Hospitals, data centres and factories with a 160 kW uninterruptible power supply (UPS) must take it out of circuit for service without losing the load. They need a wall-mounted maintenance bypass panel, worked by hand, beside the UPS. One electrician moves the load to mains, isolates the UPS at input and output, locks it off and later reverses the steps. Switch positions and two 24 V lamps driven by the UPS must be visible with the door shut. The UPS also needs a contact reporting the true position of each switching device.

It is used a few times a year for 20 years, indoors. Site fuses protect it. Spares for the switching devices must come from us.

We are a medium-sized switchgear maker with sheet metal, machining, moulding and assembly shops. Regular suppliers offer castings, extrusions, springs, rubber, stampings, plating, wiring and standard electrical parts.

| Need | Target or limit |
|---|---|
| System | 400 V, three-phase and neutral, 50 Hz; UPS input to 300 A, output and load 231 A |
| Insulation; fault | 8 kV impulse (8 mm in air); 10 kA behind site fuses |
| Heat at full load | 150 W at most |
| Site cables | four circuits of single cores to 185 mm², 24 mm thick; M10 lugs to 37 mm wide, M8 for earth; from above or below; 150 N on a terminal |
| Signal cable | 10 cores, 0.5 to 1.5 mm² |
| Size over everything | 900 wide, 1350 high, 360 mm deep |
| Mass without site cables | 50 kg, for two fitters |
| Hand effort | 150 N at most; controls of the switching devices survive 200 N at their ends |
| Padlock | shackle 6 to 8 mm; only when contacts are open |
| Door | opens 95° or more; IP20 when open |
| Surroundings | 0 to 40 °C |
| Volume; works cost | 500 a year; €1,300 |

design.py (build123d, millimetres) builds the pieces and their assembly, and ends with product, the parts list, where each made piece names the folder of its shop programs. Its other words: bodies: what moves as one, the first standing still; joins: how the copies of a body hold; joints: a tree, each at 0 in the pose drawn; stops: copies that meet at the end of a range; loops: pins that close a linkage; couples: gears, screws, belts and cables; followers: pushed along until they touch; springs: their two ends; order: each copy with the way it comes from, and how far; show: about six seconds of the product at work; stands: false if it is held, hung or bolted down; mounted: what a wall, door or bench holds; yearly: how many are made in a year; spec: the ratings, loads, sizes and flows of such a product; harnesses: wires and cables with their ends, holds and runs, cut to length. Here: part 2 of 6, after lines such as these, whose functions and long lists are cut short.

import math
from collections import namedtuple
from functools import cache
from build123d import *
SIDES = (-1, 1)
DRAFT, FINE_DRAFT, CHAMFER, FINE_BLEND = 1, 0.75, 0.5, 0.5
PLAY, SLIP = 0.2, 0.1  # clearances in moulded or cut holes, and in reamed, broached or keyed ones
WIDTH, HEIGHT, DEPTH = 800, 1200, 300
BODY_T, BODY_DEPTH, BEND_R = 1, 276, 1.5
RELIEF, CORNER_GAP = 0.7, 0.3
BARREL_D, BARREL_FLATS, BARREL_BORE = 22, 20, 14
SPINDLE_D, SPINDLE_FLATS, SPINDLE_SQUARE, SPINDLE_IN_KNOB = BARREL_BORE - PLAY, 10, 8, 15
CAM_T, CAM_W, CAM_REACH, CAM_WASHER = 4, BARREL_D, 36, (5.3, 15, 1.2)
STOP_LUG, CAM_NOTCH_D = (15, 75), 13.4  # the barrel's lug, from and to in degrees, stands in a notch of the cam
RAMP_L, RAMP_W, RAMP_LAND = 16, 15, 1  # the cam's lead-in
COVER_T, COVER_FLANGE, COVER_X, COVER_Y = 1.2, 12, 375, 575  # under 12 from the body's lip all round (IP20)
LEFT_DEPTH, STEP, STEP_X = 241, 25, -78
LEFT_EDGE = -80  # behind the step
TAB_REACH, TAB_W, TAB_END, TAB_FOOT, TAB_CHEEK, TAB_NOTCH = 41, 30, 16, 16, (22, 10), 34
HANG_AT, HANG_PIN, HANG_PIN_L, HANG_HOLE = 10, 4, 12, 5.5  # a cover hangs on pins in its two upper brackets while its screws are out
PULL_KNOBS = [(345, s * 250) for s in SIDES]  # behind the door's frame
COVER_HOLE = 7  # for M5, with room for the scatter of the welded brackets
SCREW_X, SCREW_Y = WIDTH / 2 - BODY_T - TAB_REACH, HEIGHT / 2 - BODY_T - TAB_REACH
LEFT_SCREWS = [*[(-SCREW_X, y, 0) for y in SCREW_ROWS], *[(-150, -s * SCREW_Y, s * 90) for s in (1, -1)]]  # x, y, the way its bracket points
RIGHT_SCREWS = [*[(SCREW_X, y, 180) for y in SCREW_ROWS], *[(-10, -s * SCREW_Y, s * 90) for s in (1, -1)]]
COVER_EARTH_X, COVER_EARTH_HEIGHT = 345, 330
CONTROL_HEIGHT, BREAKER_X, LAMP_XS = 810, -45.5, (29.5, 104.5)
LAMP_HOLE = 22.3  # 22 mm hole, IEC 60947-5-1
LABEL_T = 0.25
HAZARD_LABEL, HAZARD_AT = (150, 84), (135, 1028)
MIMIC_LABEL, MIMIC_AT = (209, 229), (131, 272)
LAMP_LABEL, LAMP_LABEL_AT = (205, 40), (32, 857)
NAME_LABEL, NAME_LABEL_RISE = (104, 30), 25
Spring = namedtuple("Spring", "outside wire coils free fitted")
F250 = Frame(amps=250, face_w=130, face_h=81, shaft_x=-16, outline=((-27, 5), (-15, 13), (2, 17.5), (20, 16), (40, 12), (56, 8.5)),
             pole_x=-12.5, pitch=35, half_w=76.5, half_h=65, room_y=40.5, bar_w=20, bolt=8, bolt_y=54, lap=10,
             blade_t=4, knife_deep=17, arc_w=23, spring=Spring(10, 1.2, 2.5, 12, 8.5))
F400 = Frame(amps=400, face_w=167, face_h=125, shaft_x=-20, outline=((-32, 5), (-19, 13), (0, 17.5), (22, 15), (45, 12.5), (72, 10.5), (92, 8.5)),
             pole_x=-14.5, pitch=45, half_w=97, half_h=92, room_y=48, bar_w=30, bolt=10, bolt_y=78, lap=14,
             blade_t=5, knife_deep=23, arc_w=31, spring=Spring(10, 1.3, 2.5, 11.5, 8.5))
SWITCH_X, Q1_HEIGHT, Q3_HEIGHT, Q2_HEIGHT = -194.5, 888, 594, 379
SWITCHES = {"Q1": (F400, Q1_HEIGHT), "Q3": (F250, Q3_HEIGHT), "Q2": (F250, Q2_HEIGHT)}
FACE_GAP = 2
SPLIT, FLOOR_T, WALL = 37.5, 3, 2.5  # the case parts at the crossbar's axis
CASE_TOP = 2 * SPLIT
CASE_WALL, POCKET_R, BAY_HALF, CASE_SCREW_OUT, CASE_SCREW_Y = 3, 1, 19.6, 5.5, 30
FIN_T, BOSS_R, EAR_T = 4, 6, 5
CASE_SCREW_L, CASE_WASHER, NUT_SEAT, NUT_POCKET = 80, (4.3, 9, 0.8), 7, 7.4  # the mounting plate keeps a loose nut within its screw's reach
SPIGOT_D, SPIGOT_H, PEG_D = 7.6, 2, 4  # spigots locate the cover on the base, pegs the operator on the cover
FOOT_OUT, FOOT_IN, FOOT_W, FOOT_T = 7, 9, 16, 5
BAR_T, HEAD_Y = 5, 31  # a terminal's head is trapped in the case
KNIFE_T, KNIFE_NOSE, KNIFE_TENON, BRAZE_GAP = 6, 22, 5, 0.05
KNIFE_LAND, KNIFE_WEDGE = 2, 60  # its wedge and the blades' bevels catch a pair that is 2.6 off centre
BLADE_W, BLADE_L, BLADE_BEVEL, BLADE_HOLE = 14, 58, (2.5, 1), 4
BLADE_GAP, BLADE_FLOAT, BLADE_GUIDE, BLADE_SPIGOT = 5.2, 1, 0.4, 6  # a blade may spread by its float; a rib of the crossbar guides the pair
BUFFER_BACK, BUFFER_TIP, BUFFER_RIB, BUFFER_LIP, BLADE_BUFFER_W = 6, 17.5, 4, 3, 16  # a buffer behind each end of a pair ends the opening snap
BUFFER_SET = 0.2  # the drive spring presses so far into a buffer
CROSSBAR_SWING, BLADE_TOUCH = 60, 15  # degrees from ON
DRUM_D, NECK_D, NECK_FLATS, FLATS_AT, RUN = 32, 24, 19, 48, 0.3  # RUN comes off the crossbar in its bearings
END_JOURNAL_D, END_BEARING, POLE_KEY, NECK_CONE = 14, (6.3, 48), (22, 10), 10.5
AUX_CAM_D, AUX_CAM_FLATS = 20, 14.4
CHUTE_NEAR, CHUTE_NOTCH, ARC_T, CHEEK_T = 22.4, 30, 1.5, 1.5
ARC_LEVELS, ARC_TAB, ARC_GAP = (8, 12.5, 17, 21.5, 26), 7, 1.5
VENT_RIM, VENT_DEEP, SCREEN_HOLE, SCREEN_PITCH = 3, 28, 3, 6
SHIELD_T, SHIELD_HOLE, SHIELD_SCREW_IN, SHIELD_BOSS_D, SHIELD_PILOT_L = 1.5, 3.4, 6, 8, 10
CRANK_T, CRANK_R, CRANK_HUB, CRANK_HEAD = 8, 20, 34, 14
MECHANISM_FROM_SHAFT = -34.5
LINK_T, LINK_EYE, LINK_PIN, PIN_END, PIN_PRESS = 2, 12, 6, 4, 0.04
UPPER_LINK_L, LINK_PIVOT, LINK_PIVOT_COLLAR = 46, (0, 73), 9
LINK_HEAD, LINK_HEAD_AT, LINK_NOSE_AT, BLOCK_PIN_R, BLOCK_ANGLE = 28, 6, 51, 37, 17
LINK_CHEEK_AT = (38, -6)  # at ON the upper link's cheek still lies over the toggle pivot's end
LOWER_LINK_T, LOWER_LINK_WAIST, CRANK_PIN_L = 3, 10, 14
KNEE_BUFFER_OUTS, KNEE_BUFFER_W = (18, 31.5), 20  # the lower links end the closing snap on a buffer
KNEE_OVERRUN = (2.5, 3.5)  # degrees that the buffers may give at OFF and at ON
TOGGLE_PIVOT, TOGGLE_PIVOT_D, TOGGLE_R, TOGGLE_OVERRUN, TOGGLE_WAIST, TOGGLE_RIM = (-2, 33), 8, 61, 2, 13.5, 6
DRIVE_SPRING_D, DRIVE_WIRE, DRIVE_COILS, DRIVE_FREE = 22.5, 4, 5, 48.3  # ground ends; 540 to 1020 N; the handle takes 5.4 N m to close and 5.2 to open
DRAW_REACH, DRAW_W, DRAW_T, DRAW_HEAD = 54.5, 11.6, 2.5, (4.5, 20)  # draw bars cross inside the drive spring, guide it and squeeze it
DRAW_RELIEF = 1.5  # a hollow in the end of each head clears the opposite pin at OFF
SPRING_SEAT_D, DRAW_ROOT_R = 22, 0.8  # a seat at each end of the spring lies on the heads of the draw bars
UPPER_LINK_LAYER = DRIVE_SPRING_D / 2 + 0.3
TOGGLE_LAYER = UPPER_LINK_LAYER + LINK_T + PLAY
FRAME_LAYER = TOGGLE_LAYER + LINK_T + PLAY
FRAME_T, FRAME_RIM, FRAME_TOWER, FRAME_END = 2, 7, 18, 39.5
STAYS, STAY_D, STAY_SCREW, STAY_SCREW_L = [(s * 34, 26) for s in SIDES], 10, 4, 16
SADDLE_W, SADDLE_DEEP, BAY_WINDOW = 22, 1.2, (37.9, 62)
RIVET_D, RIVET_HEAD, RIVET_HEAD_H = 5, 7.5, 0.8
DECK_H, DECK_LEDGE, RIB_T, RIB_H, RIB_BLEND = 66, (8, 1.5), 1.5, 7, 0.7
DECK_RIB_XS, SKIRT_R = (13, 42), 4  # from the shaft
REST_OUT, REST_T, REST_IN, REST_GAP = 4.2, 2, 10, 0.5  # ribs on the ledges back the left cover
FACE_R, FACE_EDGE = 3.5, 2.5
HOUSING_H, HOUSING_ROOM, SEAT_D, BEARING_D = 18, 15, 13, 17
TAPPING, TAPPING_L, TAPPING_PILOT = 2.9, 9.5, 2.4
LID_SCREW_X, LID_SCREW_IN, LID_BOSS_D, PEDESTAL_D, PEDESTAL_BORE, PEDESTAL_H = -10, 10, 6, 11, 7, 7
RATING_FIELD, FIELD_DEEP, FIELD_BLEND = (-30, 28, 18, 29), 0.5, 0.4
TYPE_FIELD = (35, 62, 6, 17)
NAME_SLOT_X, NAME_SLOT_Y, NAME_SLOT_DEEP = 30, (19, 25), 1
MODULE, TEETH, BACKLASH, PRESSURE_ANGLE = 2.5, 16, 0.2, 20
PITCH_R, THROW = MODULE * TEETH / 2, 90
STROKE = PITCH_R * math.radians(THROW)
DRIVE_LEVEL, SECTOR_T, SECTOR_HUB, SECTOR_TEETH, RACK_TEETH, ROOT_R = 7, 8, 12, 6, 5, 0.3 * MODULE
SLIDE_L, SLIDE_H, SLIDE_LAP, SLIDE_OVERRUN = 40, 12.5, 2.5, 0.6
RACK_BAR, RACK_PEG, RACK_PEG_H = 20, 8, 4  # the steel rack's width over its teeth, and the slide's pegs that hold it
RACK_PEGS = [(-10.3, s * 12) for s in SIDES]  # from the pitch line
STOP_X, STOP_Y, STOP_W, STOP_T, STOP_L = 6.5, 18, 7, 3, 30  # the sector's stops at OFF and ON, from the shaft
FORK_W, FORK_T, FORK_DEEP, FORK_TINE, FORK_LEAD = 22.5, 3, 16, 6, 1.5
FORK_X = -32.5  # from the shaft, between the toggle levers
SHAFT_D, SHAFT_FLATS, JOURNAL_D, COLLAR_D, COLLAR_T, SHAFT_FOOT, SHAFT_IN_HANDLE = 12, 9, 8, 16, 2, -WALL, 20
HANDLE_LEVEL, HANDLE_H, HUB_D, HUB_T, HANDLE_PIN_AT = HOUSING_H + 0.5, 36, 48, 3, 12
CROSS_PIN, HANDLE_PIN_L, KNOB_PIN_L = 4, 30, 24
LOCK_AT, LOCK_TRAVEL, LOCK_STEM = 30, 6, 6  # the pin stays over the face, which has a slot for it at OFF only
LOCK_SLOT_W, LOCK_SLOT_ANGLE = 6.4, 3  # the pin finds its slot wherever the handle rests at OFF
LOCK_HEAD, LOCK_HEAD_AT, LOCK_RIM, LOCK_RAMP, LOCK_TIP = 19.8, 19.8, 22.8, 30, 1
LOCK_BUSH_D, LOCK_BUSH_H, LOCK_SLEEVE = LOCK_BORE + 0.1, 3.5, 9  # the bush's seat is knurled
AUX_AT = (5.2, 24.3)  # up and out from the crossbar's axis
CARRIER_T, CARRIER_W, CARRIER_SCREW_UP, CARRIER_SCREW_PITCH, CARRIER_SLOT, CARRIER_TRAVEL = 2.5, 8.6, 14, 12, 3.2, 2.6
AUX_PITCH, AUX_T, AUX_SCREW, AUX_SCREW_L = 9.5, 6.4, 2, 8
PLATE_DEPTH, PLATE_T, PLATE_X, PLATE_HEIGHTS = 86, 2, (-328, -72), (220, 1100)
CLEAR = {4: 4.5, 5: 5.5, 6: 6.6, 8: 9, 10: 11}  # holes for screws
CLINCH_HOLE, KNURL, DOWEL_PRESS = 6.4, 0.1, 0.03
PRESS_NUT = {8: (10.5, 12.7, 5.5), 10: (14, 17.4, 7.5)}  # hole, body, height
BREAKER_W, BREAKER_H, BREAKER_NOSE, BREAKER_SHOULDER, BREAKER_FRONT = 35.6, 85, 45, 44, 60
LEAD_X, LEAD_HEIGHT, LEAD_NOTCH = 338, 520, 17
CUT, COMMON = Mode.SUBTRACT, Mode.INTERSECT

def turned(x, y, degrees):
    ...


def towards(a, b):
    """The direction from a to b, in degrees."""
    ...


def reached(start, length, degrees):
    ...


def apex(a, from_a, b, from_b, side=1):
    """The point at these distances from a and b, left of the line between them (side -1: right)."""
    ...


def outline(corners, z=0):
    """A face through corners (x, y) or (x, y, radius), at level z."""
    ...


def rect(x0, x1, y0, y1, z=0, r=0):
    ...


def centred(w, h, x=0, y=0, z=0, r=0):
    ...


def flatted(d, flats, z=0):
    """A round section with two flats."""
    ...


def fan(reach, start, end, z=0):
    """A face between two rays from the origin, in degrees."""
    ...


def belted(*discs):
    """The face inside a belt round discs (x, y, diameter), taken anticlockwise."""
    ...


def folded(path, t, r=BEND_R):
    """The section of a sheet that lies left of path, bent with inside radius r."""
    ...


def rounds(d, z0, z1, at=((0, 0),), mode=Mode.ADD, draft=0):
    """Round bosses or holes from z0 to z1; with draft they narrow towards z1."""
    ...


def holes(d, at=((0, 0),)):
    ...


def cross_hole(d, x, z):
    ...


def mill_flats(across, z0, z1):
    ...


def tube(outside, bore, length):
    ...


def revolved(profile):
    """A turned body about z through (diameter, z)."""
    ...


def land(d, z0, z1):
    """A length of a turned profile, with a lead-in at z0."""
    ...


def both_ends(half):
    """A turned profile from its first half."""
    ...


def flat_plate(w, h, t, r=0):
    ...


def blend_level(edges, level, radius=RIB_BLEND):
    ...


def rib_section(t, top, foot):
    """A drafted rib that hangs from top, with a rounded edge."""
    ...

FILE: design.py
@cache
def make_latch_cam():
    r = CAM_W / 2
    with BuildPart() as part:
        extrude(outline([(0, -r), (0, r), (-CAM_REACH, r, 6), (-CAM_REACH, -r, 3)]), CAM_T)
        rounds(BARREL_D, 0, CAM_T)
        extrude(fan(BARREL_D, STOP_LUG[0] - THROW, STOP_LUG[1]), CAM_T, mode=CUT)
        rounds(CAM_NOTCH_D, 0, CAM_T)
        extrude(centred(SPINDLE_SQUARE, SPINDLE_SQUARE, r=FINE_BLEND), CAM_T, mode=CUT)
        extrude(Plane.YZ * outline([(r - RAMP_W, CAM_T), (r, CAM_T), (r, RAMP_LAND)], -CAM_REACH), RAMP_L, mode=CUT)  # lead-in that draws the door onto its gasket
    return part.part


# ---------------------------------------------------------------- covers

def cover_flanges(x0, x1, root, edge):
    """A cover's top and bottom flanges, from x0 to x1 and from level root to level edge."""
    y = math.copysign(COVER_Y, root - edge)
    extrude(Plane.YZ.offset(x0) * folded([(y, edge), (y, root), (-y, root), (-y, edge)], COVER_T), x1 - x0)


def cover_fixings(screws, side):
    holes(CLEAR[6], [(side * COVER_EARTH_X, COVER_EARTH_HEIGHT - HEIGHT / 2)])
    holes(COVER_HOLE, [s[:2] for s in screws])
    holes(HANG_HOLE, [reached((x, y), HANG_AT, way) for x, y, way in screws if y > 0])


@cache
def make_left_cover():
    """A tray: three flanges come forward to the level of the right cover."""
    bend = COVER_T + BEND_R
    with BuildPart() as part:
        extrude(Plane.XZ * folded([(LEFT_EDGE, -COVER_FLANGE), (LEFT_EDGE, 0), (COVER_T - COVER_X, 0), (COVER_T - COVER_X, STEP)], COVER_T), COVER_Y - bend, both=True)
        cover_flanges(bend + RELIEF - COVER_X, LEFT_EDGE - bend - RELIEF, -COVER_T, STEP)
        for f, height in SWITCHES.values():
            extrude(centred(f.face_w + 2 * FACE_GAP, f.face_h + 2 * FACE_GAP, SWITCH_X, height - HEIGHT / 2, r=2), -COVER_T, mode=CUT)
        cover_fixings(LEFT_SCREWS, -1)
    return part.part


@cache
def make_right_cover():
    bend, slant, row = COVER_T + BEND_R, STEP - 1, CONTROL_HEIGHT - HEIGHT / 2
    with BuildPart() as part:
        extrude(Plane.XZ * folded([(COVER_X, -COVER_FLANGE), (COVER_X, 0), (STEP_X, 0), (STEP_X - slant, -slant)], COVER_T), COVER_Y - bend, both=True)
        cover_flanges(STEP_X + 2, COVER_X - bend - RELIEF, 0, -COVER_FLANGE)
        extrude(centred(BREAKER_W + 2 * FACE_GAP, BREAKER_NOSE + 2 * FACE_GAP, BREAKER_X, row, r=1), -COVER_T, mode=CUT)
        holes(LAMP_HOLE, [(x, row) for x in LAMP_XS])
        cover_fixings(RIGHT_SCREWS, 1)
        holes(CLEAR[5], PULL_KNOBS)
        lead = LEAD_HEIGHT - HEIGHT / 2
        with BuildSketch():  # the cover comes off past the door's earth lead
            SlotCenterPoint((COVER_X, lead), (LEAD_X, lead), LEAD_NOTCH)
        extrude(amount=-COVER_FLANGE, mode=CUT)
        for x, y, way in [*RIGHT_SCREWS, (SCREW_X, lead, 180)]:  # the flanges are notched round the brackets
            edge = (COVER_X - SCREW_X if x == SCREW_X else COVER_Y - SCREW_Y) - bend - RELIEF
            extrude(Pos(x, y) * Rot(0, 0, way) * rect(-TAB_REACH, -edge, -TAB_NOTCH / 2, TAB_NOTCH / 2), -COVER_FLANGE, mode=CUT)
    return part.part


@cache
def make_hazard_label():
    return flat_plate(*HAZARD_LABEL, LABEL_T, 1)


@cache
def make_mimic_label():
    return flat_plate(*MIMIC_LABEL, LABEL_T, 5)


@cache
def make_lamp_label():
    return flat_plate(*LAMP_LABEL, LABEL_T, 2)


@cache
def make_name_label():
    return flat_plate(*NAME_LABEL, LABEL_T, 2)


# ---------------------------------------------------------------- switch case and poles

def pole_xs(f):
    return [f.pole_x + k * f.pitch for k in range(3)]


def fin_xs(f):
    return [x - f.pitch / 2 for x in pole_xs(f)] + [f.half_w - FIN_T / 2]


def mechanism_x(f):
    return f.shaft_x + MECHANISM_FROM_SHAFT


def head_w(f):
    """Width of a terminal's head, and of the arc chute that stands on it."""
    return f.arc_w + 2 * CHEEK_T


def blade_way(f):
    """Half the width of the way that ribs and arc plates leave for the blades."""
    return KNIFE_T / 2 + f.blade_t + ARC_GAP


def chute_ends(f):
    return CHUTE_NEAR, f.room_y - CHEEK_T - RELIEF


def left_wall(f, up, out):
    """A place on the switch cover's drafted left wall; z points away from it, x up."""
    return Pos(-f.half_w, 0) * Rot(0, -DRAFT, 0) * Plane((0, up, out - SPLIT), x_dir=(0, 1, 0), z_dir=(-1, 0, 0)).location


AUX_SCREWS = [(s * AUX_PITCH / 2, 0) for s in SIDES]
CARRIER_SCREWS = [(CARRIER_SCREW_UP, s * CARRIER_SCREW_PITCH / 2) for s in SIDES]


def carrier_screws(f):
    return [left_wall(f, *AUX_AT) * Pos(*at) for at in CARRIER_SCREWS]


def case_screws(f):
    return [(s * (f.half_w + CASE_SCREW_OUT), t * CASE_SCREW_Y) for s in SIDES for t in SIDES]


def foot_screws(f):
    return [(s * (f.half_w + FOOT_OUT), t * (f.half_h - FOOT_IN)) for s in SIDES for t in SIDES]


def shield_screws(f, end):
    return [(x, end * (f.half_h - SHIELD_SCREW_IN)) for x in fin_xs(f)[1:3]]


def skirt(f):
    """Width and height of the mechanism cover where it stands on the case."""
    return f.face_w + 2 * DECK_LEDGE[0], f.face_h + 2 * DECK_LEDGE[1]


def pole_room(f, x):
    """A pole's pocket: ribs hold the arc chute at -y and seat the terminal's head at +y."""
    poles, chute, way = pole_xs(f), head_w(f) / 2 + RELIEF + PLAY, blade_way(f)
    near, seat, r = RELIEF + SLIP - CHUTE_NEAR, HEAD_Y - PLAY, POCKET_R
    corners = []
    for s, outermost in zip(SIDES, (poles[0], poles[-1])):
        wide = chute if x == outermost else (f.pitch - CASE_WALL) / 2
        side = [(chute, -f.room_y), (chute, near), (way, near), (way, near + WALL), (wide, near + WALL),
                (wide, seat - WALL), (way, seat - WALL), (way, seat + WALL), (wide, seat + WALL), (wide, f.room_y)]
        corners += [(x + s * u, y, r) for u, y in side[::s]]
    return outline(corners, SPLIT)


def blade_back(out):
    """Where the back of an open blade lies on its buffer, up from the crossbar's axis."""
    swing = math.radians(CROSSBAR_SWING)
    return (out * math.cos(swing) - BLADE_W / 2 + BUFFER_SET) / math.sin(swing)


BUFFER_HEEL = SPLIT - FLOOR_T - BUFFER_LIP - 2


def along_crossbar(d, x0, x1):
    """Cuts a half bearing in a case half."""
    with Locations(Location(((x0 + x1) / 2, 0, SPLIT), (0, 90, 0))):
        Cylinder(d / 2, x1 - x0, mode=CUT)


def case_half(f, floor_y):
    """Half a case, from its floor to the parting; its arc chutes lie at -y."""
    deep, block_y, (bearing_l, bearing_w) = FLOOR_T - SPLIT, f.room_y + CASE_WALL, END_BEARING
    bay = [(mechanism_x(f) + BAY_HALF, f.room_y), (CASE_WALL - f.half_w, f.room_y), (CASE_WALL - f.half_w, bearing_w / 2), (bearing_l - f.half_w, bearing_w / 2)]
    with BuildPart() as part:
        extrude(centred(2 * f.half_w, 2 * block_y), SPLIT, taper=DRAFT)
        extrude(centred(2 * f.half_w, 2 * floor_y), FLOOR_T, taper=DRAFT)
        for x in fin_xs(f):  # phase barriers
            extrude(centred(FIN_T, 2 * f.half_h, x), SPLIT, taper=DRAFT)
        for x, y in case_screws(f):
            inner, outer = math.copysign(f.half_w - 2, x), x + math.copysign(BOSS_R, x)
            extrude(outline([(inner, y - BOSS_R), (outer, y - BOSS_R, 5), (outer, y + BOSS_R, 5), (inner, y + BOSS_R)]), SPLIT, taper=DRAFT)
        extrude(outline([(x, s * y, POCKET_R) for s in SIDES for x, y in bay[::s]], SPLIT), deep, taper=DRAFT, mode=CUT)
        for x in pole_xs(f):
            extrude(pole_room(f, x), deep, taper=DRAFT, mode=CUT)
            for y, t, high in ((BUFFER_BACK, BUFFER_RIB, -deep - BUFFER_TIP), (-blade_back(BUFFER_HEEL), -WALL, BUFFER_LIP)):  # the buffer's seat
                extrude(rect(x - BLADE_BUFFER_W / 2, x + BLADE_BUFFER_W / 2, y, y + t, FLOOR_T, FINE_BLEND), high, taper=FINE_DRAFT)
            extrude(centred(f.bar_w - 2 * VENT_RIM, 3 * CASE_WALL, x, -f.room_y, SPLIT), -VENT_DEEP, taper=DRAFT, mode=CUT)  # arc vent
            extrude(centred(head_w(f) + 2 * PLAY, 2 * WALL, x, HEAD_Y - PLAY + WALL, SPLIT), -BAR_T / 2, mode=CUT)
            for s in SIDES:
                extrude(centred(f.bar_w + 2 * PLAY, 3 * CASE_WALL, x, s * f.room_y, SPLIT), -BAR_T / 2, mode=CUT)
        along_crossbar(END_JOURNAL_D, -f.half_w, mechanism_x(f))
        along_crossbar(DRUM_D, mechanism_x(f), f.half_w)
    return part.part


def switch_base(f, drilled):
    half = case_half(f, f.half_h)
    with BuildPart() as part:
        add(half)
        for s in SIDES:
            extrude(centred(2 * (f.half_w + 2 * FOOT_OUT), FOOT_W, y=s * (f.half_h - FOOT_IN), r=4), FOOT_T, taper=DRAFT)
        holes(CLEAR[5], foot_screws(f))
        rounds(SPIGOT_D - PLAY, SPLIT, SPLIT + SPIGOT_H, case_screws(f), draft=DRAFT)
        with BuildSketch():
            with Locations(*case_screws(f)):  # pockets for M4 nuts
                RegularPolygon(NUT_POCKET / 2, 6, major_radius=False)
        extrude(amount=NUT_SEAT, taper=DRAFT, mode=CUT)
        if drilled:
            holes(CLEAR[4], case_screws(f))
    return part.part


def switch_cover(f, drilled):
    (wide, high), inset = skirt(f), WALL + (PEG_D + PLAY) / 2
    half = Rot(180, 0, 0) * case_half(f, max(f.room_y + CASE_WALL, high / 2))
    with BuildPart() as part:
        add(half)
        for end in SIDES:
            rounds(SHIELD_BOSS_D, 0, -SPLIT, shield_screws(f, end), draft=DRAFT)
            rounds(TAPPING_PILOT, 0, -SHIELD_PILOT_L, shield_screws(f, end), CUT)
        extrude(centred(*BAY_WINDOW, mechanism_x(f), r=2), -FLOOR_T, mode=CUT)
        for y, out in STAYS:  # saddles take the blow on the mechanism's stays into the end walls
            ends = (y - math.copysign(STAY_D / 2, y), math.copysign(f.room_y + 1, y))
            extrude(rect(mechanism_x(f) - SADDLE_W / 2, mechanism_x(f) + SADDLE_W / 2, *ends, r=1), out + STAY_D / 2 - SADDLE_DEEP - SPLIT, taper=DRAFT)
            with Locations(Location((mechanism_x(f), y, out - SPLIT), (0, 90, 0))):
                Cylinder(STAY_D / 2, 2 * FRAME_LAYER, mode=CUT)
            holes(CLEAR[STAY_SCREW], [(mechanism_x(f), y)])
        rounds(PEG_D, 0, SPIGOT_H, [(s * (wide / 2 - inset), t * (high / 2 - inset)) for s in SIDES for t in SIDES], draft=DRAFT)
        rounds(SPIGOT_D, -SPLIT, SPIGOT_H + PLAY - SPLIT, case_screws(f), CUT, DRAFT)
        if drilled:
            holes(CLEAR[4], case_screws(f))
            with Locations(*carrier_screws(f)):
                Hole(TAPPING_PILOT / 2, END_BEARING[0] + 1)
    return part.part


@cache
def make_switch_base_250(drilled=True):
    return switch_base(F250, drilled)


@cache
def make_switch_base_400(drilled=True):
    return switch_base(F400, drilled)


@cache
def make_switch_cover_250(drilled=True):
    return switch_cover(F250, drilled)


@cache
def make_switch_cover_400(drilled=True):
    return switch_cover(F400, drilled)


def terminal(f):
    """Its head is slotted for the knife."""
    w, head, neck, slot = f.bar_w / 2, head_w(f) / 2, f.room_y - PLAY, KNIFE_T / 2 + BRAZE_GAP
    side = [(slot, HEAD_Y + KNIFE_TENON, 0), (slot, HEAD_Y, 0), (head, HEAD_Y, 1), (head, neck, 1), (w, neck, 0), (w, f.half_h, 2)]
    with BuildPart() as part:
        extrude(outline(side + [(-x, y, r) for x, y, r in side[::-1]], -BAR_T / 2), BAR_T)
        holes(PRESS_NUT[f.bolt][0], [(0, f.bolt_y)])
    return part.part


@cache
def make_terminal_250():
    return terminal(F250)


@cache
def make_terminal_400():
    return terminal(F400)


KNIFE_LEAD = (KNIFE_T - KNIFE_LAND) / 2 / math.tan(math.radians(KNIFE_WEDGE / 2))


def knife(f, bevelled):
    """x up and y out from the crossbar's axis. Its wedge enters between the blades and spreads them along its whole length at once."""
    def edge(x, lead=KNIFE_LEAD):
        return x, (x * math.sin(math.radians(BLADE_TOUCH)) + lead - BLADE_W / 2) / math.cos(math.radians(BLADE_TOUCH))

    tenon, heel, crest = HEAD_Y + KNIFE_TENON, f.room_y - 1, KNIFE_LEAD - BLADE_W / 2
    with BuildPart() as part:
        extrude(outline([(*edge(KNIFE_NOSE), 4), edge(CHUTE_NOTCH), edge(tenon, PLAY), (tenon, -BAR_T / 2), (heel, -BAR_T / 2), (heel, -BLADE_W / 2, 3),
                         (tenon - 2, -f.knife_deep, 3), (BLADE_L / 2 - 2, -f.knife_deep, 3), (KNIFE_NOSE, -BLADE_W / 2 - 2, 3)], -KNIFE_T / 2), KNIFE_T)
        for s in SIDES * bevelled:
            bevel = outline([(-BLADE_W / 2, s * KNIFE_T / 2), (crest, s * KNIFE_T / 2), (crest, s * KNIFE_LAND / 2)])
            extrude(Rot(0, 0, BLADE_TOUCH) * (Plane.YZ * bevel), f.room_y, mode=CUT)
    return part.part


@cache
def make_fixed_knife_250(bevelled=True):
    return knife(F250, bevelled)


@cache
def make_fixed_knife_400(bevelled=True):
    return knife(F400, bevelled)


def blade_section(f):
    """Bevels on the contact face lead it onto the knives."""
    w, (long, deep) = BLADE_W / 2, BLADE_BEVEL
    side = [(w - long, 0), (w, deep), (w, f.blade_t)]
    return side + [(-y, z) for y, z in side[::-1]]


def blade(f):
    with BuildPart() as part:
        extrude(Plane.YZ * outline(blade_section(f)), BLADE_L / 2, both=True)
        holes(BLADE_HOLE)
    return part.part


@cache
def make_contact_blade_250():
    return blade(F250)


@cache
def make_contact_blade_400():
    return blade(F400)


BLADE_SPACER_HALF = [*land(BLADE_HOLE - PLAY, -BLADE_SPIGOT, 0), (F250.spring.outside, 0), (F250.spring.outside, BLADE_GAP / 2)]


@cache
def make_blade_spacer():
    """Holds a pair of open blades apart, and in the middle of the crossbar."""
    with BuildPart() as part:
        revolved(both_ends(BLADE_SPACER_HALF))
    return part.part


@cache
def make_blade_buffer():
    """x up and y out from the crossbar's axis; it stands on the case's floor against a rib."""
    floor, heel = SPLIT - FLOOR_T, blade_back(BUFFER_HEEL)
    corners = [(-BUFFER_BACK, floor), (-BUFFER_BACK, BUFFER_TIP), (blade_back(BUFFER_TIP), BUFFER_TIP), (heel, BUFFER_HEEL), (heel, floor)]
    with BuildPart() as part:
        extrude(outline([(*corner, FINE_BLEND) for corner in corners]), BLADE_BUFFER_W / 2, both=True)
    return part.part


def half_round(d, x0, x1, flats=None):
    """Half a length of the crossbar, with drafted ends."""
    with BuildPart() as part:
        with BuildSketch(Plane.YZ.offset(x0 - 1)):
            Circle(d / 2)
            if flats:
                Rectangle(flats, 2 * d, rotation=FLATS_AT, mode=COMMON)
        extrude(amount=x1 - x0 + 2)
        extrude(rect(x0, x1, -d, d), d, taper=FINE_DRAFT, mode=COMMON)
    return part.part


def half_cone(drum):
    """Leads the neck into the drum without a step."""
    start = drum - NECK_CONE
    with BuildPart() as part:
        revolve(outline([(start, 0), (start, NECK_D / 2), (drum, (DRUM_D - RUN) / 2), (drum + 1, (DRUM_D - RUN) / 2), (drum + 1, 0)]), Axis.X, 180)
    return part.part


def crossbar_pockets(f):
    """For each pole two slots for the blades and a bed for spacer and springs; between the poles, slots for the keys."""
    lean, pockets = math.tan(math.radians(FINE_DRAFT)), []
    seat, (key_w, key_h) = BLADE_GAP / 2 + f.blade_t + f.spring.fitted + lean * f.spring.outside / 2, POLE_KEY
    for x in pole_xs(f):
        pockets.append(half_round(f.spring.outside + RUN, x - seat, x + seat))
        for s in SIDES:
            walls = (x + s * (BLADE_GAP / 2 - BLADE_GUIDE), x + s * (BLADE_GAP / 2 + f.blade_t + BLADE_FLOAT))
            floor = rect(*walls, -DRUM_D / 2 - WALL, DRUM_D / 2 + WALL, (BLADE_W + PLAY) / 2)
            pockets.append(extrude(floor, -(BLADE_W + PLAY) / 2, taper=-FINE_DRAFT))
    return pockets + [extrude(centred(CHEEK_T + PLAY, key_w + PLAY, x), key_h / 2, taper=FINE_DRAFT) for x in fin_xs(f)[1:3]]


def crossbar_half(f):
    """Two alike are glued round the blades. From the left: the microswitch's cam, a journal that locates it, the neck for the crank, the drum."""
    cam, thrust, drum = PLAY - f.half_w, END_BEARING[0] + PLAY + RUN - f.half_w, mechanism_x(f) + BAY_HALF - 1
    lengths = [half_round(AUX_CAM_D, cam - AUX_T - CARRIER_T, cam, AUX_CAM_FLATS), half_round(END_JOURNAL_D - RUN, cam - 1, thrust + 1),
               half_round(NECK_D, thrust, drum, NECK_FLATS), half_round(NECK_D, mechanism_x(f) + CRANK_T / 2, drum + 1),
               half_cone(drum), half_round(DRUM_D - RUN, drum, f.half_w - RELIEF)]
    pockets = crossbar_pockets(f)
    with BuildPart() as part:
        add(lengths)
        add(pockets, mode=CUT)
    return part.part


@cache
def make_crossbar_half_250():
    return crossbar_half(F250)


@cache
def make_crossbar_half_400():
    return crossbar_half(F400)


@cache
def make_pole_key():
    """Locates the crossbar's halves, and bars their seam between two poles."""
    return flat_plate(*POLE_KEY, CHEEK_T, 1)


def arc_plate(f):
    """A notched plate with a tab for each cheek."""
    (near, far), w, gap = chute_ends(f), f.arc_w / 2, blade_way(f)
    low, high = ((near + far + s * ARC_TAB) / 2 for s in SIDES)
    side = [(gap, CHUTE_NOTCH, 1.5), (gap, near, 0.8), (w, near, 0.8),
            (w, low, 0), (w + CHEEK_T, low, 0.4), (w + CHEEK_T, high, 0.4), (w, high, 0), (w, far, 0.8)]
    with BuildPart() as part:
        extrude(outline(side + [(-x, y, r) for x, y, r in side[::-1]]), ARC_T)
    return part.part


@cache
def make_arc_plate_250():
    return arc_plate(F250)


@cache
def make_arc_plate_400():
    return arc_plate(F400)


def arc_cheek(f):
    with BuildPart() as part:
        extrude(rect(*chute_ends(f), BAR_T / 2, SPLIT - FLOOR_T, r=1), CHEEK_T)
        for level in ARC_LEVELS:
            extrude(centred(ARC_TAB - 0.05, ARC_T, sum(chute_ends(f)) / 2, level + ARC_T / 2), CHEEK_T, mode=CUT)
    return part.part


@cache
def make_arc_cheek_250():
    return arc_cheek(F250)


@cache
def make_arc_cheek_400():
    return arc_cheek(F400)

def arc_screen(f):
    """Stands between chute and vent; it holds back spatter and cools the gas."""
    with BuildPart() as part:
        extrude(rect(-head_w(f) / 2, head_w(f) / 2, BAR_T / 2, SPLIT - FLOOR_T, r=1), CHEEK_T)
        with Locations((0, ARC_LEVELS[2])), GridLocations(SCREEN_PITCH, SCREEN_PITCH, (f.bar_w - 2 * VENT_RIM) // SCREEN_PITCH, VENT_DEEP // SCREEN_PITCH):
            Hole(SCREEN_HOLE / 2)
    return part.part


@cache
def make_arc_screen_250():
    return arc_screen(F250)


@cache
def make_arc_screen_400():
    return arc_screen(F400)


def terminal_shield(f):
    with BuildPart() as part:
        extrude(rect(-1.5 * f.pitch, 1.5 * f.pitch, skirt(f)[1] / 2 + 1, f.half_h + 2, r=3), SHIELD_T)
        holes(SHIELD_HOLE, [(s * f.pitch / 2, f.half_h - SHIELD_SCREW_IN) for s in SIDES])
    return part.part


@cache
def make_terminal_shield_250():
    return terminal_shield(F250)


@cache
def make_terminal_shield_400():
    return terminal_shield(F400)


@cache
def make_auxiliary_carrier():
    """A T with two threads M2 for the microswitch and two slots for setting it."""
    w, long = CARRIER_W / 2, (CARRIER_SCREW_PITCH + CARRIER_TRAVEL + CARRIER_W) / 2
    side = [(-AUX_PITCH / 2 - w, w, 2), (CARRIER_SCREW_UP - w, w, 1), (CARRIER_SCREW_UP - w, long, 3), (CARRIER_SCREW_UP + w, long, 3)]
    with BuildPart() as part:
        extrude(outline(side + [(x, -y, r) for x, y, r in side[::-1]]), CARRIER_T)
        with BuildSketch():
            with Locations(*CARRIER_SCREWS):
                SlotCenterToCenter(CARRIER_TRAVEL, CARRIER_SLOT, rotation=90)
        extrude(amount=CARRIER_T, mode=CUT)
        holes(AUX_SCREW, AUX_SCREWS)
    return part.part


def coil(spring):
    return tube(spring.outside, spring.outside - 2 * spring.wire, spring.fitted)


@cache
def make_contact_spring_250():
    return coil(F250.spring)


@cache
def make_contact_spring_400():
    return coil(F400.spring)


# ---------------------------------------------------------------- toggle mechanism

def toggle_pin_at(handle_angle):
    up = STROKE * (handle_angle / THROW - 0.5)
    return up, TOGGLE_PIVOT[1] + math.sqrt(TOGGLE_R ** 2 - (up - TOGGLE_PIVOT[0]) ** 2)


def on_link(point, pivot, end):
    """A place in the mechanism, on a link that lies along x from its pivot."""
    return turned(math.dist(pivot, point), 0, towards(pivot, point) - towards(pivot, end))


CRANK_OFF, CRANK_ON = turned(CRANK_R, 0, CROSSBAR_SWING), (CRANK_R, 0)
KNEE_ON = reached(LINK_PIVOT, UPPER_LINK_L, towards(LINK_PIVOT, CRANK_ON))
LOWER_LINK_L = math.dist(KNEE_ON, CRANK_ON)
KNEE_OFF = apex(CRANK_OFF, LOWER_LINK_L, LINK_PIVOT, UPPER_LINK_L)
KNEE_SWING = towards(LINK_PIVOT, KNEE_ON) - towards(LINK_PIVOT, KNEE_OFF)
KNEE_BEND = towards(KNEE_OFF, CRANK_OFF) - towards(LINK_PIVOT, KNEE_OFF)
TOGGLE_OFF, TOGGLE_ON = toggle_pin_at(0), toggle_pin_at(THROW)
TOGGLE_SWING = towards(TOGGLE_PIVOT, TOGGLE_OFF) - towards(TOGGLE_PIVOT, TOGGLE_ON)
HEAD_ON = reached(LINK_PIVOT, LINK_HEAD_AT, towards(LINK_PIVOT, KNEE_ON))
BLOCK_PIN = on_link(apex(HEAD_ON, (LINK_HEAD + LINK_PIN - SLIP) / 2, TOGGLE_PIVOT, BLOCK_PIN_R), TOGGLE_PIVOT, toggle_pin_at(BLOCK_ANGLE))
DRIVE_SPRING = Spring(DRIVE_SPRING_D, DRIVE_WIRE, DRIVE_COILS, DRIVE_FREE, 2 * (DRAW_REACH - DRAW_T) - math.dist(KNEE_OFF, TOGGLE_OFF))


@cache
def make_frame_plate():
    """Its shoulders bear on the inside of the switch cover."""
    foot, shoulder = STAYS[0][1] - FRAME_RIM, SPLIT - FLOOR_T
    side = [(FRAME_END, foot, 5), (FRAME_END, shoulder, 2), (FRAME_TOWER, shoulder, 3), (FRAME_RIM, LINK_PIVOT[1] + FRAME_RIM, 5)]
    with BuildPart() as part:
        extrude(outline(side + [(-x, y, r) for x, y, r in side[::-1]]), FRAME_T)
        holes(RIVET_D, [LINK_PIVOT, TOGGLE_PIVOT, *STAYS])
    return part.part


@cache
def make_toggle_lever():
    """Along x from its pivot; the slot clears the upper link's pivot."""
    slot_r, slot_from = math.dist(TOGGLE_PIVOT, LINK_PIVOT), towards(TOGGLE_PIVOT, LINK_PIVOT) - towards(TOGGLE_PIVOT, TOGGLE_OFF)
    with BuildPart() as part:
        with BuildSketch():
            Polygon((0, 0), BLOCK_PIN, (TOGGLE_R, 0), (slot_r - 1, TOGGLE_WAIST), align=None)
            offset(amount=TOGGLE_RIM)
            with BuildLine(mode=Mode.PRIVATE):
                slot = CenterArc((0, 0), slot_r, slot_from - TOGGLE_OVERRUN, TOGGLE_SWING + 2 * TOGGLE_OVERRUN)
            SlotArc(slot, LINK_PIVOT_COLLAR + 3 * PLAY, mode=CUT)
        extrude(amount=LINK_T)
        holes(TOGGLE_PIVOT_D)
        holes(PIN_END, [(TOGGLE_R, 0), BLOCK_PIN])
    return part.part


@cache
def make_upper_link():
    """Along x from its pivot. Past either buffer's stroke a nose meets a stay; its eccentric head stands in the toggle's way until the poles are open."""
    (lower, upper), gap = STAYS, (LINK_EYE + STAY_D) / 2
    off = turned(*on_link(apex(lower, gap, LINK_PIVOT, LINK_NOSE_AT, -1), LINK_PIVOT, KNEE_OFF), KNEE_OVERRUN[0])
    on = turned(*on_link(apex(upper, gap, LINK_PIVOT, LINK_NOSE_AT), LINK_PIVOT, KNEE_ON), -KNEE_OVERRUN[1])
    with BuildPart() as part:
        extrude(belted((LINK_HEAD_AT, 0, LINK_EYE), (*LINK_CHEEK_AT, LINK_EYE), (*off, LINK_EYE), (*on, LINK_EYE)), LINK_T)
        rounds(LINK_HEAD, 0, LINK_T, [(LINK_HEAD_AT, 0)])
        fillet(part.edges().filter_by(Axis.Z).filter_by_position(Axis.X, LINK_HEAD_AT, LINK_HEAD), LINK_T)
        holes(LINK_PIN)
        holes(PIN_END, [(UPPER_LINK_L, 0)])
    return part.part


@cache
def make_lower_link():
    """Its waist passes the crossbar's neck."""
    with BuildPart() as part:
        extrude(rect(0, LOWER_LINK_L, -LOWER_LINK_WAIST / 2, LOWER_LINK_WAIST / 2), LOWER_LINK_T)
        rounds(LINK_EYE, 0, LOWER_LINK_T, [(0, 0), (LOWER_LINK_L, 0)])
        fillet(part.edges().filter_by(Axis.Z).filter_by_position(Axis.X, 0, LOWER_LINK_L), LOWER_LINK_T)
        holes(LINK_PIN)
        holes(LINK_PIN - DOWEL_PRESS, [(LOWER_LINK_L, 0)])
    return part.part


@cache
def make_knee_buffer():
    """Sits round the upper stay; its face lies along the straight links."""
    (y, out), r, (low, high) = STAYS[1], STAY_D / 2, KNEE_BUFFER_OUTS
    lean = math.atan2(CRANK_R, LINK_PIVOT[1])
    face = [(CRANK_R + (LINK_EYE / 2 - BUFFER_SET) / math.cos(lean) - level * math.tan(lean), level, 1) for level in (low, high)]
    with BuildPart() as part:
        extrude(outline([*face, (y - r, high, FINE_BLEND), (y - r, out - r, r), (y + r, out - r, FINE_BLEND), (y + r, low, FINE_BLEND)]), KNEE_BUFFER_W / 2, both=True)
    return part.part


@cache
def make_crank():
    """On the flats of the crossbar's neck; its pin lies on x, in line with the blades."""
    with BuildPart() as part:
        extrude(belted((0, 0, CRANK_HUB), (CRANK_R, 0, CRANK_HEAD)), CRANK_T)
        extrude(Rot(0, 0, FLATS_AT - 90) * flatted(NECK_D + PLAY, NECK_FLATS + PLAY), CRANK_T, mode=CUT)
        holes(LINK_PIN + SLIP, [(CRANK_R, 0)])
    return part.part


@cache
def make_draw_bar():
    """Its eye passes through the drive spring, and its head bears on the seat at the spring's far end."""
    w, (long, wide) = DRAW_W / 2, DRAW_HEAD
    side = [(0, w, 0), (DRAW_REACH, w, DRAW_ROOT_R), (DRAW_REACH, wide / 2, 0.5), (DRAW_REACH + long, wide / 2, 3)]
    with BuildPart() as part:
        extrude(outline(side + [(x, -y, r) for x, y, r in side[::-1]]), DRAW_T)
        rounds(DRAW_W, 0, DRAW_T)
        holes(LINK_PIN)
        holes(DRAW_W, [(DRAW_REACH + long - DRAW_RELIEF + w, 0)])
    return part.part


@cache
def make_spring_seat():
    """All three draw bars pass through it, and keep it from turning."""
    with BuildPart() as part:
        rounds(SPRING_SEAT_D, 0, DRAW_T)
        extrude(centred(DRAW_W + 2 * DRAW_ROOT_R, 3 * DRAW_T + 2 * SLIP + PLAY, r=DRAW_ROOT_R), DRAW_T, mode=CUT)
    return part.part


def rivet_end(headed):
    """The profile of an end that is riveted into a frame plate, whose inner face lies at z = 0."""
    d, head = RIVET_D - SLIP, -FRAME_T - RIVET_HEAD_H
    if headed:
        return [*land(RIVET_HEAD, head, -FRAME_T), (d, -FRAME_T), (d, 0)]
    return land(d, round(-FRAME_T - RIVET_HEAD_H * (RIVET_HEAD / RIVET_D) ** 2, 1), 0)


def pin_half(d, layer):
    """A shouldered pin from one end to its middle; the end is pressed into a link."""
    end = PIN_END + PIN_PRESS
    return [(end - PLAY, -LINK_T), (end, PLAY - LINK_T), (end, 0), (d, 0), (d, layer)]


def stay_half(headed):
    return [*rivet_end(headed), (STAY_D, 0), (STAY_D, FRAME_LAYER)]


def toggle_pivot_profile(headed):
    return [*rivet_end(headed), (TOGGLE_PIVOT_D - SLIP, 0), (TOGGLE_PIVOT_D - SLIP, FRAME_LAYER - TOGGLE_LAYER)]


KNEE_PIN_HALF, TOGGLE_PIN_HALF = pin_half(LINK_PIN - SLIP, UPPER_LINK_LAYER), pin_half(LINK_PIN - SLIP, TOGGLE_LAYER)
LINK_PIVOT_SHOULDER = FRAME_LAYER - UPPER_LINK_LAYER - LINK_T - SLIP
LINK_PIVOT_NOSE = [(LINK_PIN - SLIP, FRAME_LAYER - UPPER_LINK_LAYER), (LINK_PIN - SLIP, LINK_PIVOT_SHOULDER), (LINK_PIVOT_COLLAR, LINK_PIVOT_SHOULDER), (LINK_PIVOT_COLLAR, 0)]


@cache
def make_frame_stay(headed=True):
    with BuildPart() as part:
        revolved(both_ends(stay_half(headed)))
        cross_hole(STAY_SCREW, 0, FRAME_LAYER)  # M4
    return part.part


@cache
def make_link_pivot(headed=True):
    with BuildPart() as part:
        revolved(rivet_end(headed) + LINK_PIVOT_NOSE[::-1])
    return part.part


@cache
def make_toggle_pivot(headed=True):
    with BuildPart() as part:
        revolved(toggle_pivot_profile(headed))
    return part.part


@cache
def make_knee_pin():
    with BuildPart() as part:
        revolved(both_ends(KNEE_PIN_HALF))
    return part.part


@cache
def make_toggle_pin():
    """Two join the toggle levers: the slide's fork drives one, and the other meets the upper links."""
    with BuildPart() as part:
        revolved(both_ends(TOGGLE_PIN_HALF))
    return part.part


@cache
def make_drive_spring():
    return coil(DRIVE_SPRING)


# ---------------------------------------------------------------- rotary operator

def lid_screws(f):
    return [(x, s * (f.face_h / 2 - LID_SCREW_IN)) for x in (f.shaft_x + LID_SCREW_X, f.face_w / 2 - LID_SCREW_IN) for s in SIDES]


def mechanism_cover(f):
    """Stands on the case over the mechanism; its deck guides the slide and carries the shaft."""
    (wide, high), shaft, ceiling, seat = skirt(f), [(f.shaft_x, 0)], DECK_H - WALL, DECK_H + PEDESTAL_H
    rest = LEFT_DEPTH - COVER_T - REST_GAP - PLATE_DEPTH - CASE_TOP - DECK_H
    with BuildPart() as part:
        extrude(centred(wide, high, r=SKIRT_R), DECK_H, taper=DRAFT)
        for x, y in case_screws(f):
            inner, outer = math.copysign(wide / 2 - WALL, x), x + math.copysign(BOSS_R, x)
            extrude(outline([(inner, y - BOSS_R), (outer, y - BOSS_R, 5), (outer, y + BOSS_R, 5), (inner, y + BOSS_R)]), EAR_T, taper=DRAFT)
            fillet(part.edges(Select.NEW).filter_by_position(Axis.Z, PLAY, EAR_T + PLAY), RIB_BLEND)
        extrude(centred(wide - 2 * WALL, high - 2 * WALL, r=SKIRT_R / 2), ceiling, taper=DRAFT, mode=CUT)
        blend_level(part.edges(), ceiling, 2 * RIB_BLEND)
        for x in DECK_RIB_XS:
            extrude(Plane.XZ * Pos(f.shaft_x + x, 0) * rib_section(RIB_T, ceiling + 1, ceiling - RIB_H), high / 2 - WALL, both=True)
            fillet(part.edges(Select.NEW), RIB_BLEND)
        for d, rise, at in ((SEAT_D, DRIVE_LEVEL - SECTOR_T / 2 - PLAY, shaft), (PEDESTAL_D, PEDESTAL_H + SPIGOT_H, lid_screws(f))):
            rounds(d, DECK_H, DECK_H + rise, at, draft=DRAFT)
            blend_level(part.edges(Select.LAST), DECK_H)
        tee = [(0, STOP_W / 2, 1), (STOP_T, STOP_W / 2, 0.8), (STOP_T, STOP_T / 2, 1), (STOP_L, STOP_T / 2, 1)]
        for s in SIDES:  # they take a hand's force at the ends of the turn, which spares the rack
            extrude(Pos(f.shaft_x + STOP_X, s * STOP_Y) * outline(tee + [(x, -y, r) for x, y, r in tee[::-1]], DECK_H), SECTOR_SEAT[1], taper=FINE_DRAFT)
            blend_level(part.edges(Select.LAST), DECK_H)
            extrude(centred(REST_T, f.face_h - 2 * REST_IN, s * (f.face_w / 2 + REST_OUT), z=DECK_H, r=0.8), rest, taper=FINE_DRAFT)
            blend_level(part.edges(Select.LAST), DECK_H)
        rounds(PEDESTAL_BORE, ceiling, seat - WALL, lid_screws(f), CUT, DRAFT)
        blend_level(part.edges(Select.LAST), seat - WALL, FINE_BLEND)
        rounds(LID_BOSS_D, seat + SPIGOT_H, seat, lid_screws(f), CUT, DRAFT)  # sockets locate the housing
        holes(SHIELD_HOLE, lid_screws(f))
        holes(JOURNAL_D, shaft)
        holes(CLEAR[4], case_screws(f))
        extrude(centred(FORK_W + PLAY, SLIDE_L + STROKE + 2 * SLIDE_OVERRUN, f.shaft_x + FORK_X, z=DECK_H), -WALL - RIB_BLEND, mode=CUT)
    return part.part


@cache
def make_mechanism_cover_250():
    return mechanism_cover(F250)


@cache
def make_mechanism_cover_400():
    return mechanism_cover(F400)


def operator_housing(f):
    shaft = [(f.shaft_x, 0)]
    with BuildPart() as part:
        extrude(centred(f.face_w, f.face_h, r=FACE_R), HOUSING_H, taper=DRAFT)
        fillet(part.edges().group_by(Axis.Z)[-1], FACE_EDGE)
        extrude(centred(f.face_w - 2 * WALL, f.face_h - 2 * WALL, r=1.5), HOUSING_ROOM, taper=DRAFT, mode=CUT)
        rounds(BEARING_D, HOUSING_ROOM, DRIVE_LEVEL + SECTOR_T / 2 + COLLAR_T + PLAY, shaft, draft=DRAFT)
        rounds(LID_BOSS_D, HOUSING_ROOM, PEDESTAL_H, lid_screws(f), draft=DRAFT)
        for s, level in zip(SIDES, (WALL, SLIDE_H)):  # hold the slide down
            extrude(centred(RIB_T, SLIDE_L + STROKE, f.shaft_x + FORK_X + s * (FORK_W - FORK_T) / 2, z=HOUSING_ROOM), level + 0.3 - HOUSING_ROOM, taper=FINE_DRAFT)
        blend_level(part.edges(), HOUSING_ROOM)
        holes(SHAFT_D, shaft)
        rounds(TAPPING_PILOT, PEDESTAL_H, HOUSING_ROOM, lid_screws(f), CUT)
        with BuildSketch(Plane.XY.offset(HOUSING_H)):
            with Locations((f.shaft_x + LOCK_AT, 0)):
                SlotCenterToCenter(LOCK_AT * math.radians(LOCK_SLOT_ANGLE), LOCK_SLOT_W, rotation=90)
        extrude(amount=HOUSING_ROOM - HOUSING_H, mode=CUT)
        for field in (RATING_FIELD, TYPE_FIELD):  # sunk fields for the rating plate and the type plate
            extrude(Pos(f.shaft_x, 0) * rect(*field, HOUSING_H, 1), -FIELD_DEEP, mode=CUT)
            blend_level(part.edges(Select.LAST), HOUSING_H - FIELD_DEEP, FIELD_BLEND)
        extrude(rect(f.shaft_x + NAME_SLOT_X, f.face_w / 2 - FACE_R, *NAME_SLOT_Y, HOUSING_H, 1), -NAME_SLOT_DEEP, mode=CUT)  # slot for the circuit's name strip
        blend_level(part.edges(Select.LAST), HOUSING_H - NAME_SLOT_DEEP)
    return part.part


@cache
def make_operator_housing_250():
    return operator_housing(F250)


@cache
def make_operator_housing_400():
    return operator_housing(F400)


@cache
def make_steel_rack():
    """x = 0 is its pitch line; it lies on the slide, round two pegs."""
    end, root, heel = SLIDE_L / 2 - PLAY - SLIP, -1.25 * MODULE, MODULE - RACK_BAR
    slope, pitch = math.tan(math.radians(PRESSURE_ANGLE)), math.pi * MODULE
    tooth = [(x, s * (pitch / 4 - x * slope), ROOT_R * (x < 0)) for s, x in ((-1, root), (-1, MODULE), (1, MODULE), (1, root))]
    teeth = [(x, y + (k - (RACK_TEETH - 1) / 2) * pitch, r) for k in range(RACK_TEETH) for x, y, r in tooth]
    back = [(x, s * end) for s, x in ((1, root), (1, heel), (-1, heel), (-1, root))]
    with BuildPart() as part:
        extrude(outline(teeth + back, WALL), SLIDE_H - WALL)
        holes(RACK_PEG + SLIP, RACK_PEGS)
    return part.part


@cache
def make_rack_slide():
    """x = 0 is the rack's pitch line; its two forks run in the deck's slot and take the toggle pin."""
    end, middle, mouth = SLIDE_L / 2, PITCH_R + FORK_X, (LINK_PIN + SLIP) / 2
    lean = FORK_DEEP * math.tan(math.radians(FINE_DRAFT))
    tine = [(mouth - SLIP, 0), (end, 0), (end - SLIP / 2, -WALL), (mouth + FORK_TINE, -FORK_DEEP, 2), (mouth + FORK_LEAD, -FORK_DEEP), (mouth - SLIP + lean, FORK_LEAD - FORK_DEEP)]
    with BuildPart() as forks:
        for s in SIDES:
            extrude(Plane.YZ.offset(middle - FORK_W / 2) * outline([(s * y, *rest) for y, *rest in tine]), FORK_W)
        extrude(centred(FORK_W, 2 * (mouth + FORK_TINE), middle), -2 * WALL)
        with BuildSketch():
            with Locations((middle, 0)), GridLocations(FORK_W - FORK_T, 0, 2, 1):
                Rectangle(FORK_T, 2 * SLIDE_L)
        extrude(amount=-FORK_DEEP, taper=FINE_DRAFT, mode=COMMON)
    with BuildPart() as part:
        extrude(rect(middle - FORK_W / 2 - SLIDE_LAP, MODULE + PLAY, -end, end, r=1), WALL, taper=DRAFT)
        rounds(RACK_PEG, WALL, WALL + RACK_PEG_H, RACK_PEGS, draft=FINE_DRAFT)
        rounds(RACK_PEG - 2 * WALL, WALL + RACK_PEG_H, WALL, RACK_PEGS, CUT, FINE_DRAFT)  # cored from above, so that the slide stays closed
        add(forks.part)
        blend_level(part.edges().filter_by(Axis.Y).filter_by_position(Axis.X, middle - FORK_W / 2 + PLAY, middle + FORK_W / 2 - PLAY), 0)
    return part.part


@cache
def make_gear_sector():
    base, root, step = PITCH_R * math.cos(math.radians(PRESSURE_ANGLE)), PITCH_R - 1.25 * MODULE, 360 / TEETH

    def involute(r):
        return math.tan(math.acos(base / r)) - math.acos(base / r)

    def flank(r, middle, side):
        half = (math.pi * MODULE / 2 - BACKLASH) / (2 * PITCH_R) + involute(PITCH_R) - involute(max(r, base))
        return turned(r, 0, middle + side * math.degrees(half))

    middles, tip, reach = [180 + (k - 0.5) * step for k in range(SECTOR_TEETH)], PITCH_R + MODULE, STOP_Y + STOP_W / 2
    flanks = [(m, s) for m in middles for s in SIDES][1:-1]
    with BuildPart() as part:
        with BuildSketch() as sketch:
            with BuildLine():
                for m, s in flanks:
                    Line(flank(root, m, s), flank(base, m, s))
                    ThreePointArc(*[flank(r, m, s) for r in (base, PITCH_R, tip)])
                for m in middles[1:-1]:
                    Line(*[flank(tip, m, s) for s in SIDES])
                for m in middles[1:]:
                    Line(flank(root, m - step, 1), flank(root, m, -1))
                Polyline(flank(tip, middles[-1], -1), (STOP_X, -reach), (STOP_X, STOP_X), (-reach, STOP_X), flank(tip, middles[0], 1))  # the end teeth are filled out to flat stop faces
            make_face()
            Circle(SECTOR_HUB)
            fillet([sketch.vertices().sort_by_distance((*flank(root, m, s), 0))[0] for m, s in flanks], ROOT_R)
            fillet(sketch.vertices().filter_by(lambda v: abs(math.hypot(v.X, v.Y) - SECTOR_HUB) < 0.01), MODULE)
        extrude(amount=SECTOR_T, dir=(0, 0, 1))
        extrude(flatted(SHAFT_D, SHAFT_FLATS), SECTOR_T, mode=CUT)
    return part.part


# Turned profiles, from each end to the largest diameter
SECTOR_SEAT = (DRIVE_LEVEL - SECTOR_T / 2, DRIVE_LEVEL + SECTOR_T / 2)
SHAFT_LOWER = [*land(JOURNAL_D - PLAY, SHAFT_FOOT, SECTOR_SEAT[0]), *land(SHAFT_D - SLIP, *SECTOR_SEAT)]
SHAFT_UPPER = [*land(SHAFT_D - PLAY, HANDLE_LEVEL + SHAFT_IN_HANDLE, SECTOR_SEAT[1] + COLLAR_T), *land(COLLAR_D, SECTOR_SEAT[1] + COLLAR_T, SECTOR_SEAT[1])]
LOCK_PIN_LOWER = [*land(LOCK_STEM - SLIP, 0, LOCK_HEAD_AT), *land(LOCK_HEAD, LOCK_HEAD_AT, LOCK_RIM)]
LOCK_BUSH_PROFILE = [*land(LOCK_SLEEVE, LOCK_HEAD_AT - LOCK_TRAVEL, LOCK_BUSH_H), *land(LOCK_BUSH_D, LOCK_BUSH_H, 0)]


def lock_cone(d):
    """A point of the locking pin's cone, which is also its seat in the handle."""
    return d, round(LOCK_RIM + (LOCK_HEAD - d) / 2 * math.tan(math.radians(LOCK_RAMP)), 2)


@cache
def make_handle_shaft():
    with BuildPart() as part:
        revolved(SHAFT_LOWER + SHAFT_UPPER[::-1])
        mill_flats(SHAFT_FLATS - SLIP, *SECTOR_SEAT)
        mill_flats(SHAFT_FLATS - SLIP, HANDLE_LEVEL, HANDLE_LEVEL + SHAFT_IN_HANDLE)
        cross_hole(CROSS_PIN, 0, HANDLE_LEVEL + HANDLE_PIN_AT)
    return part.part
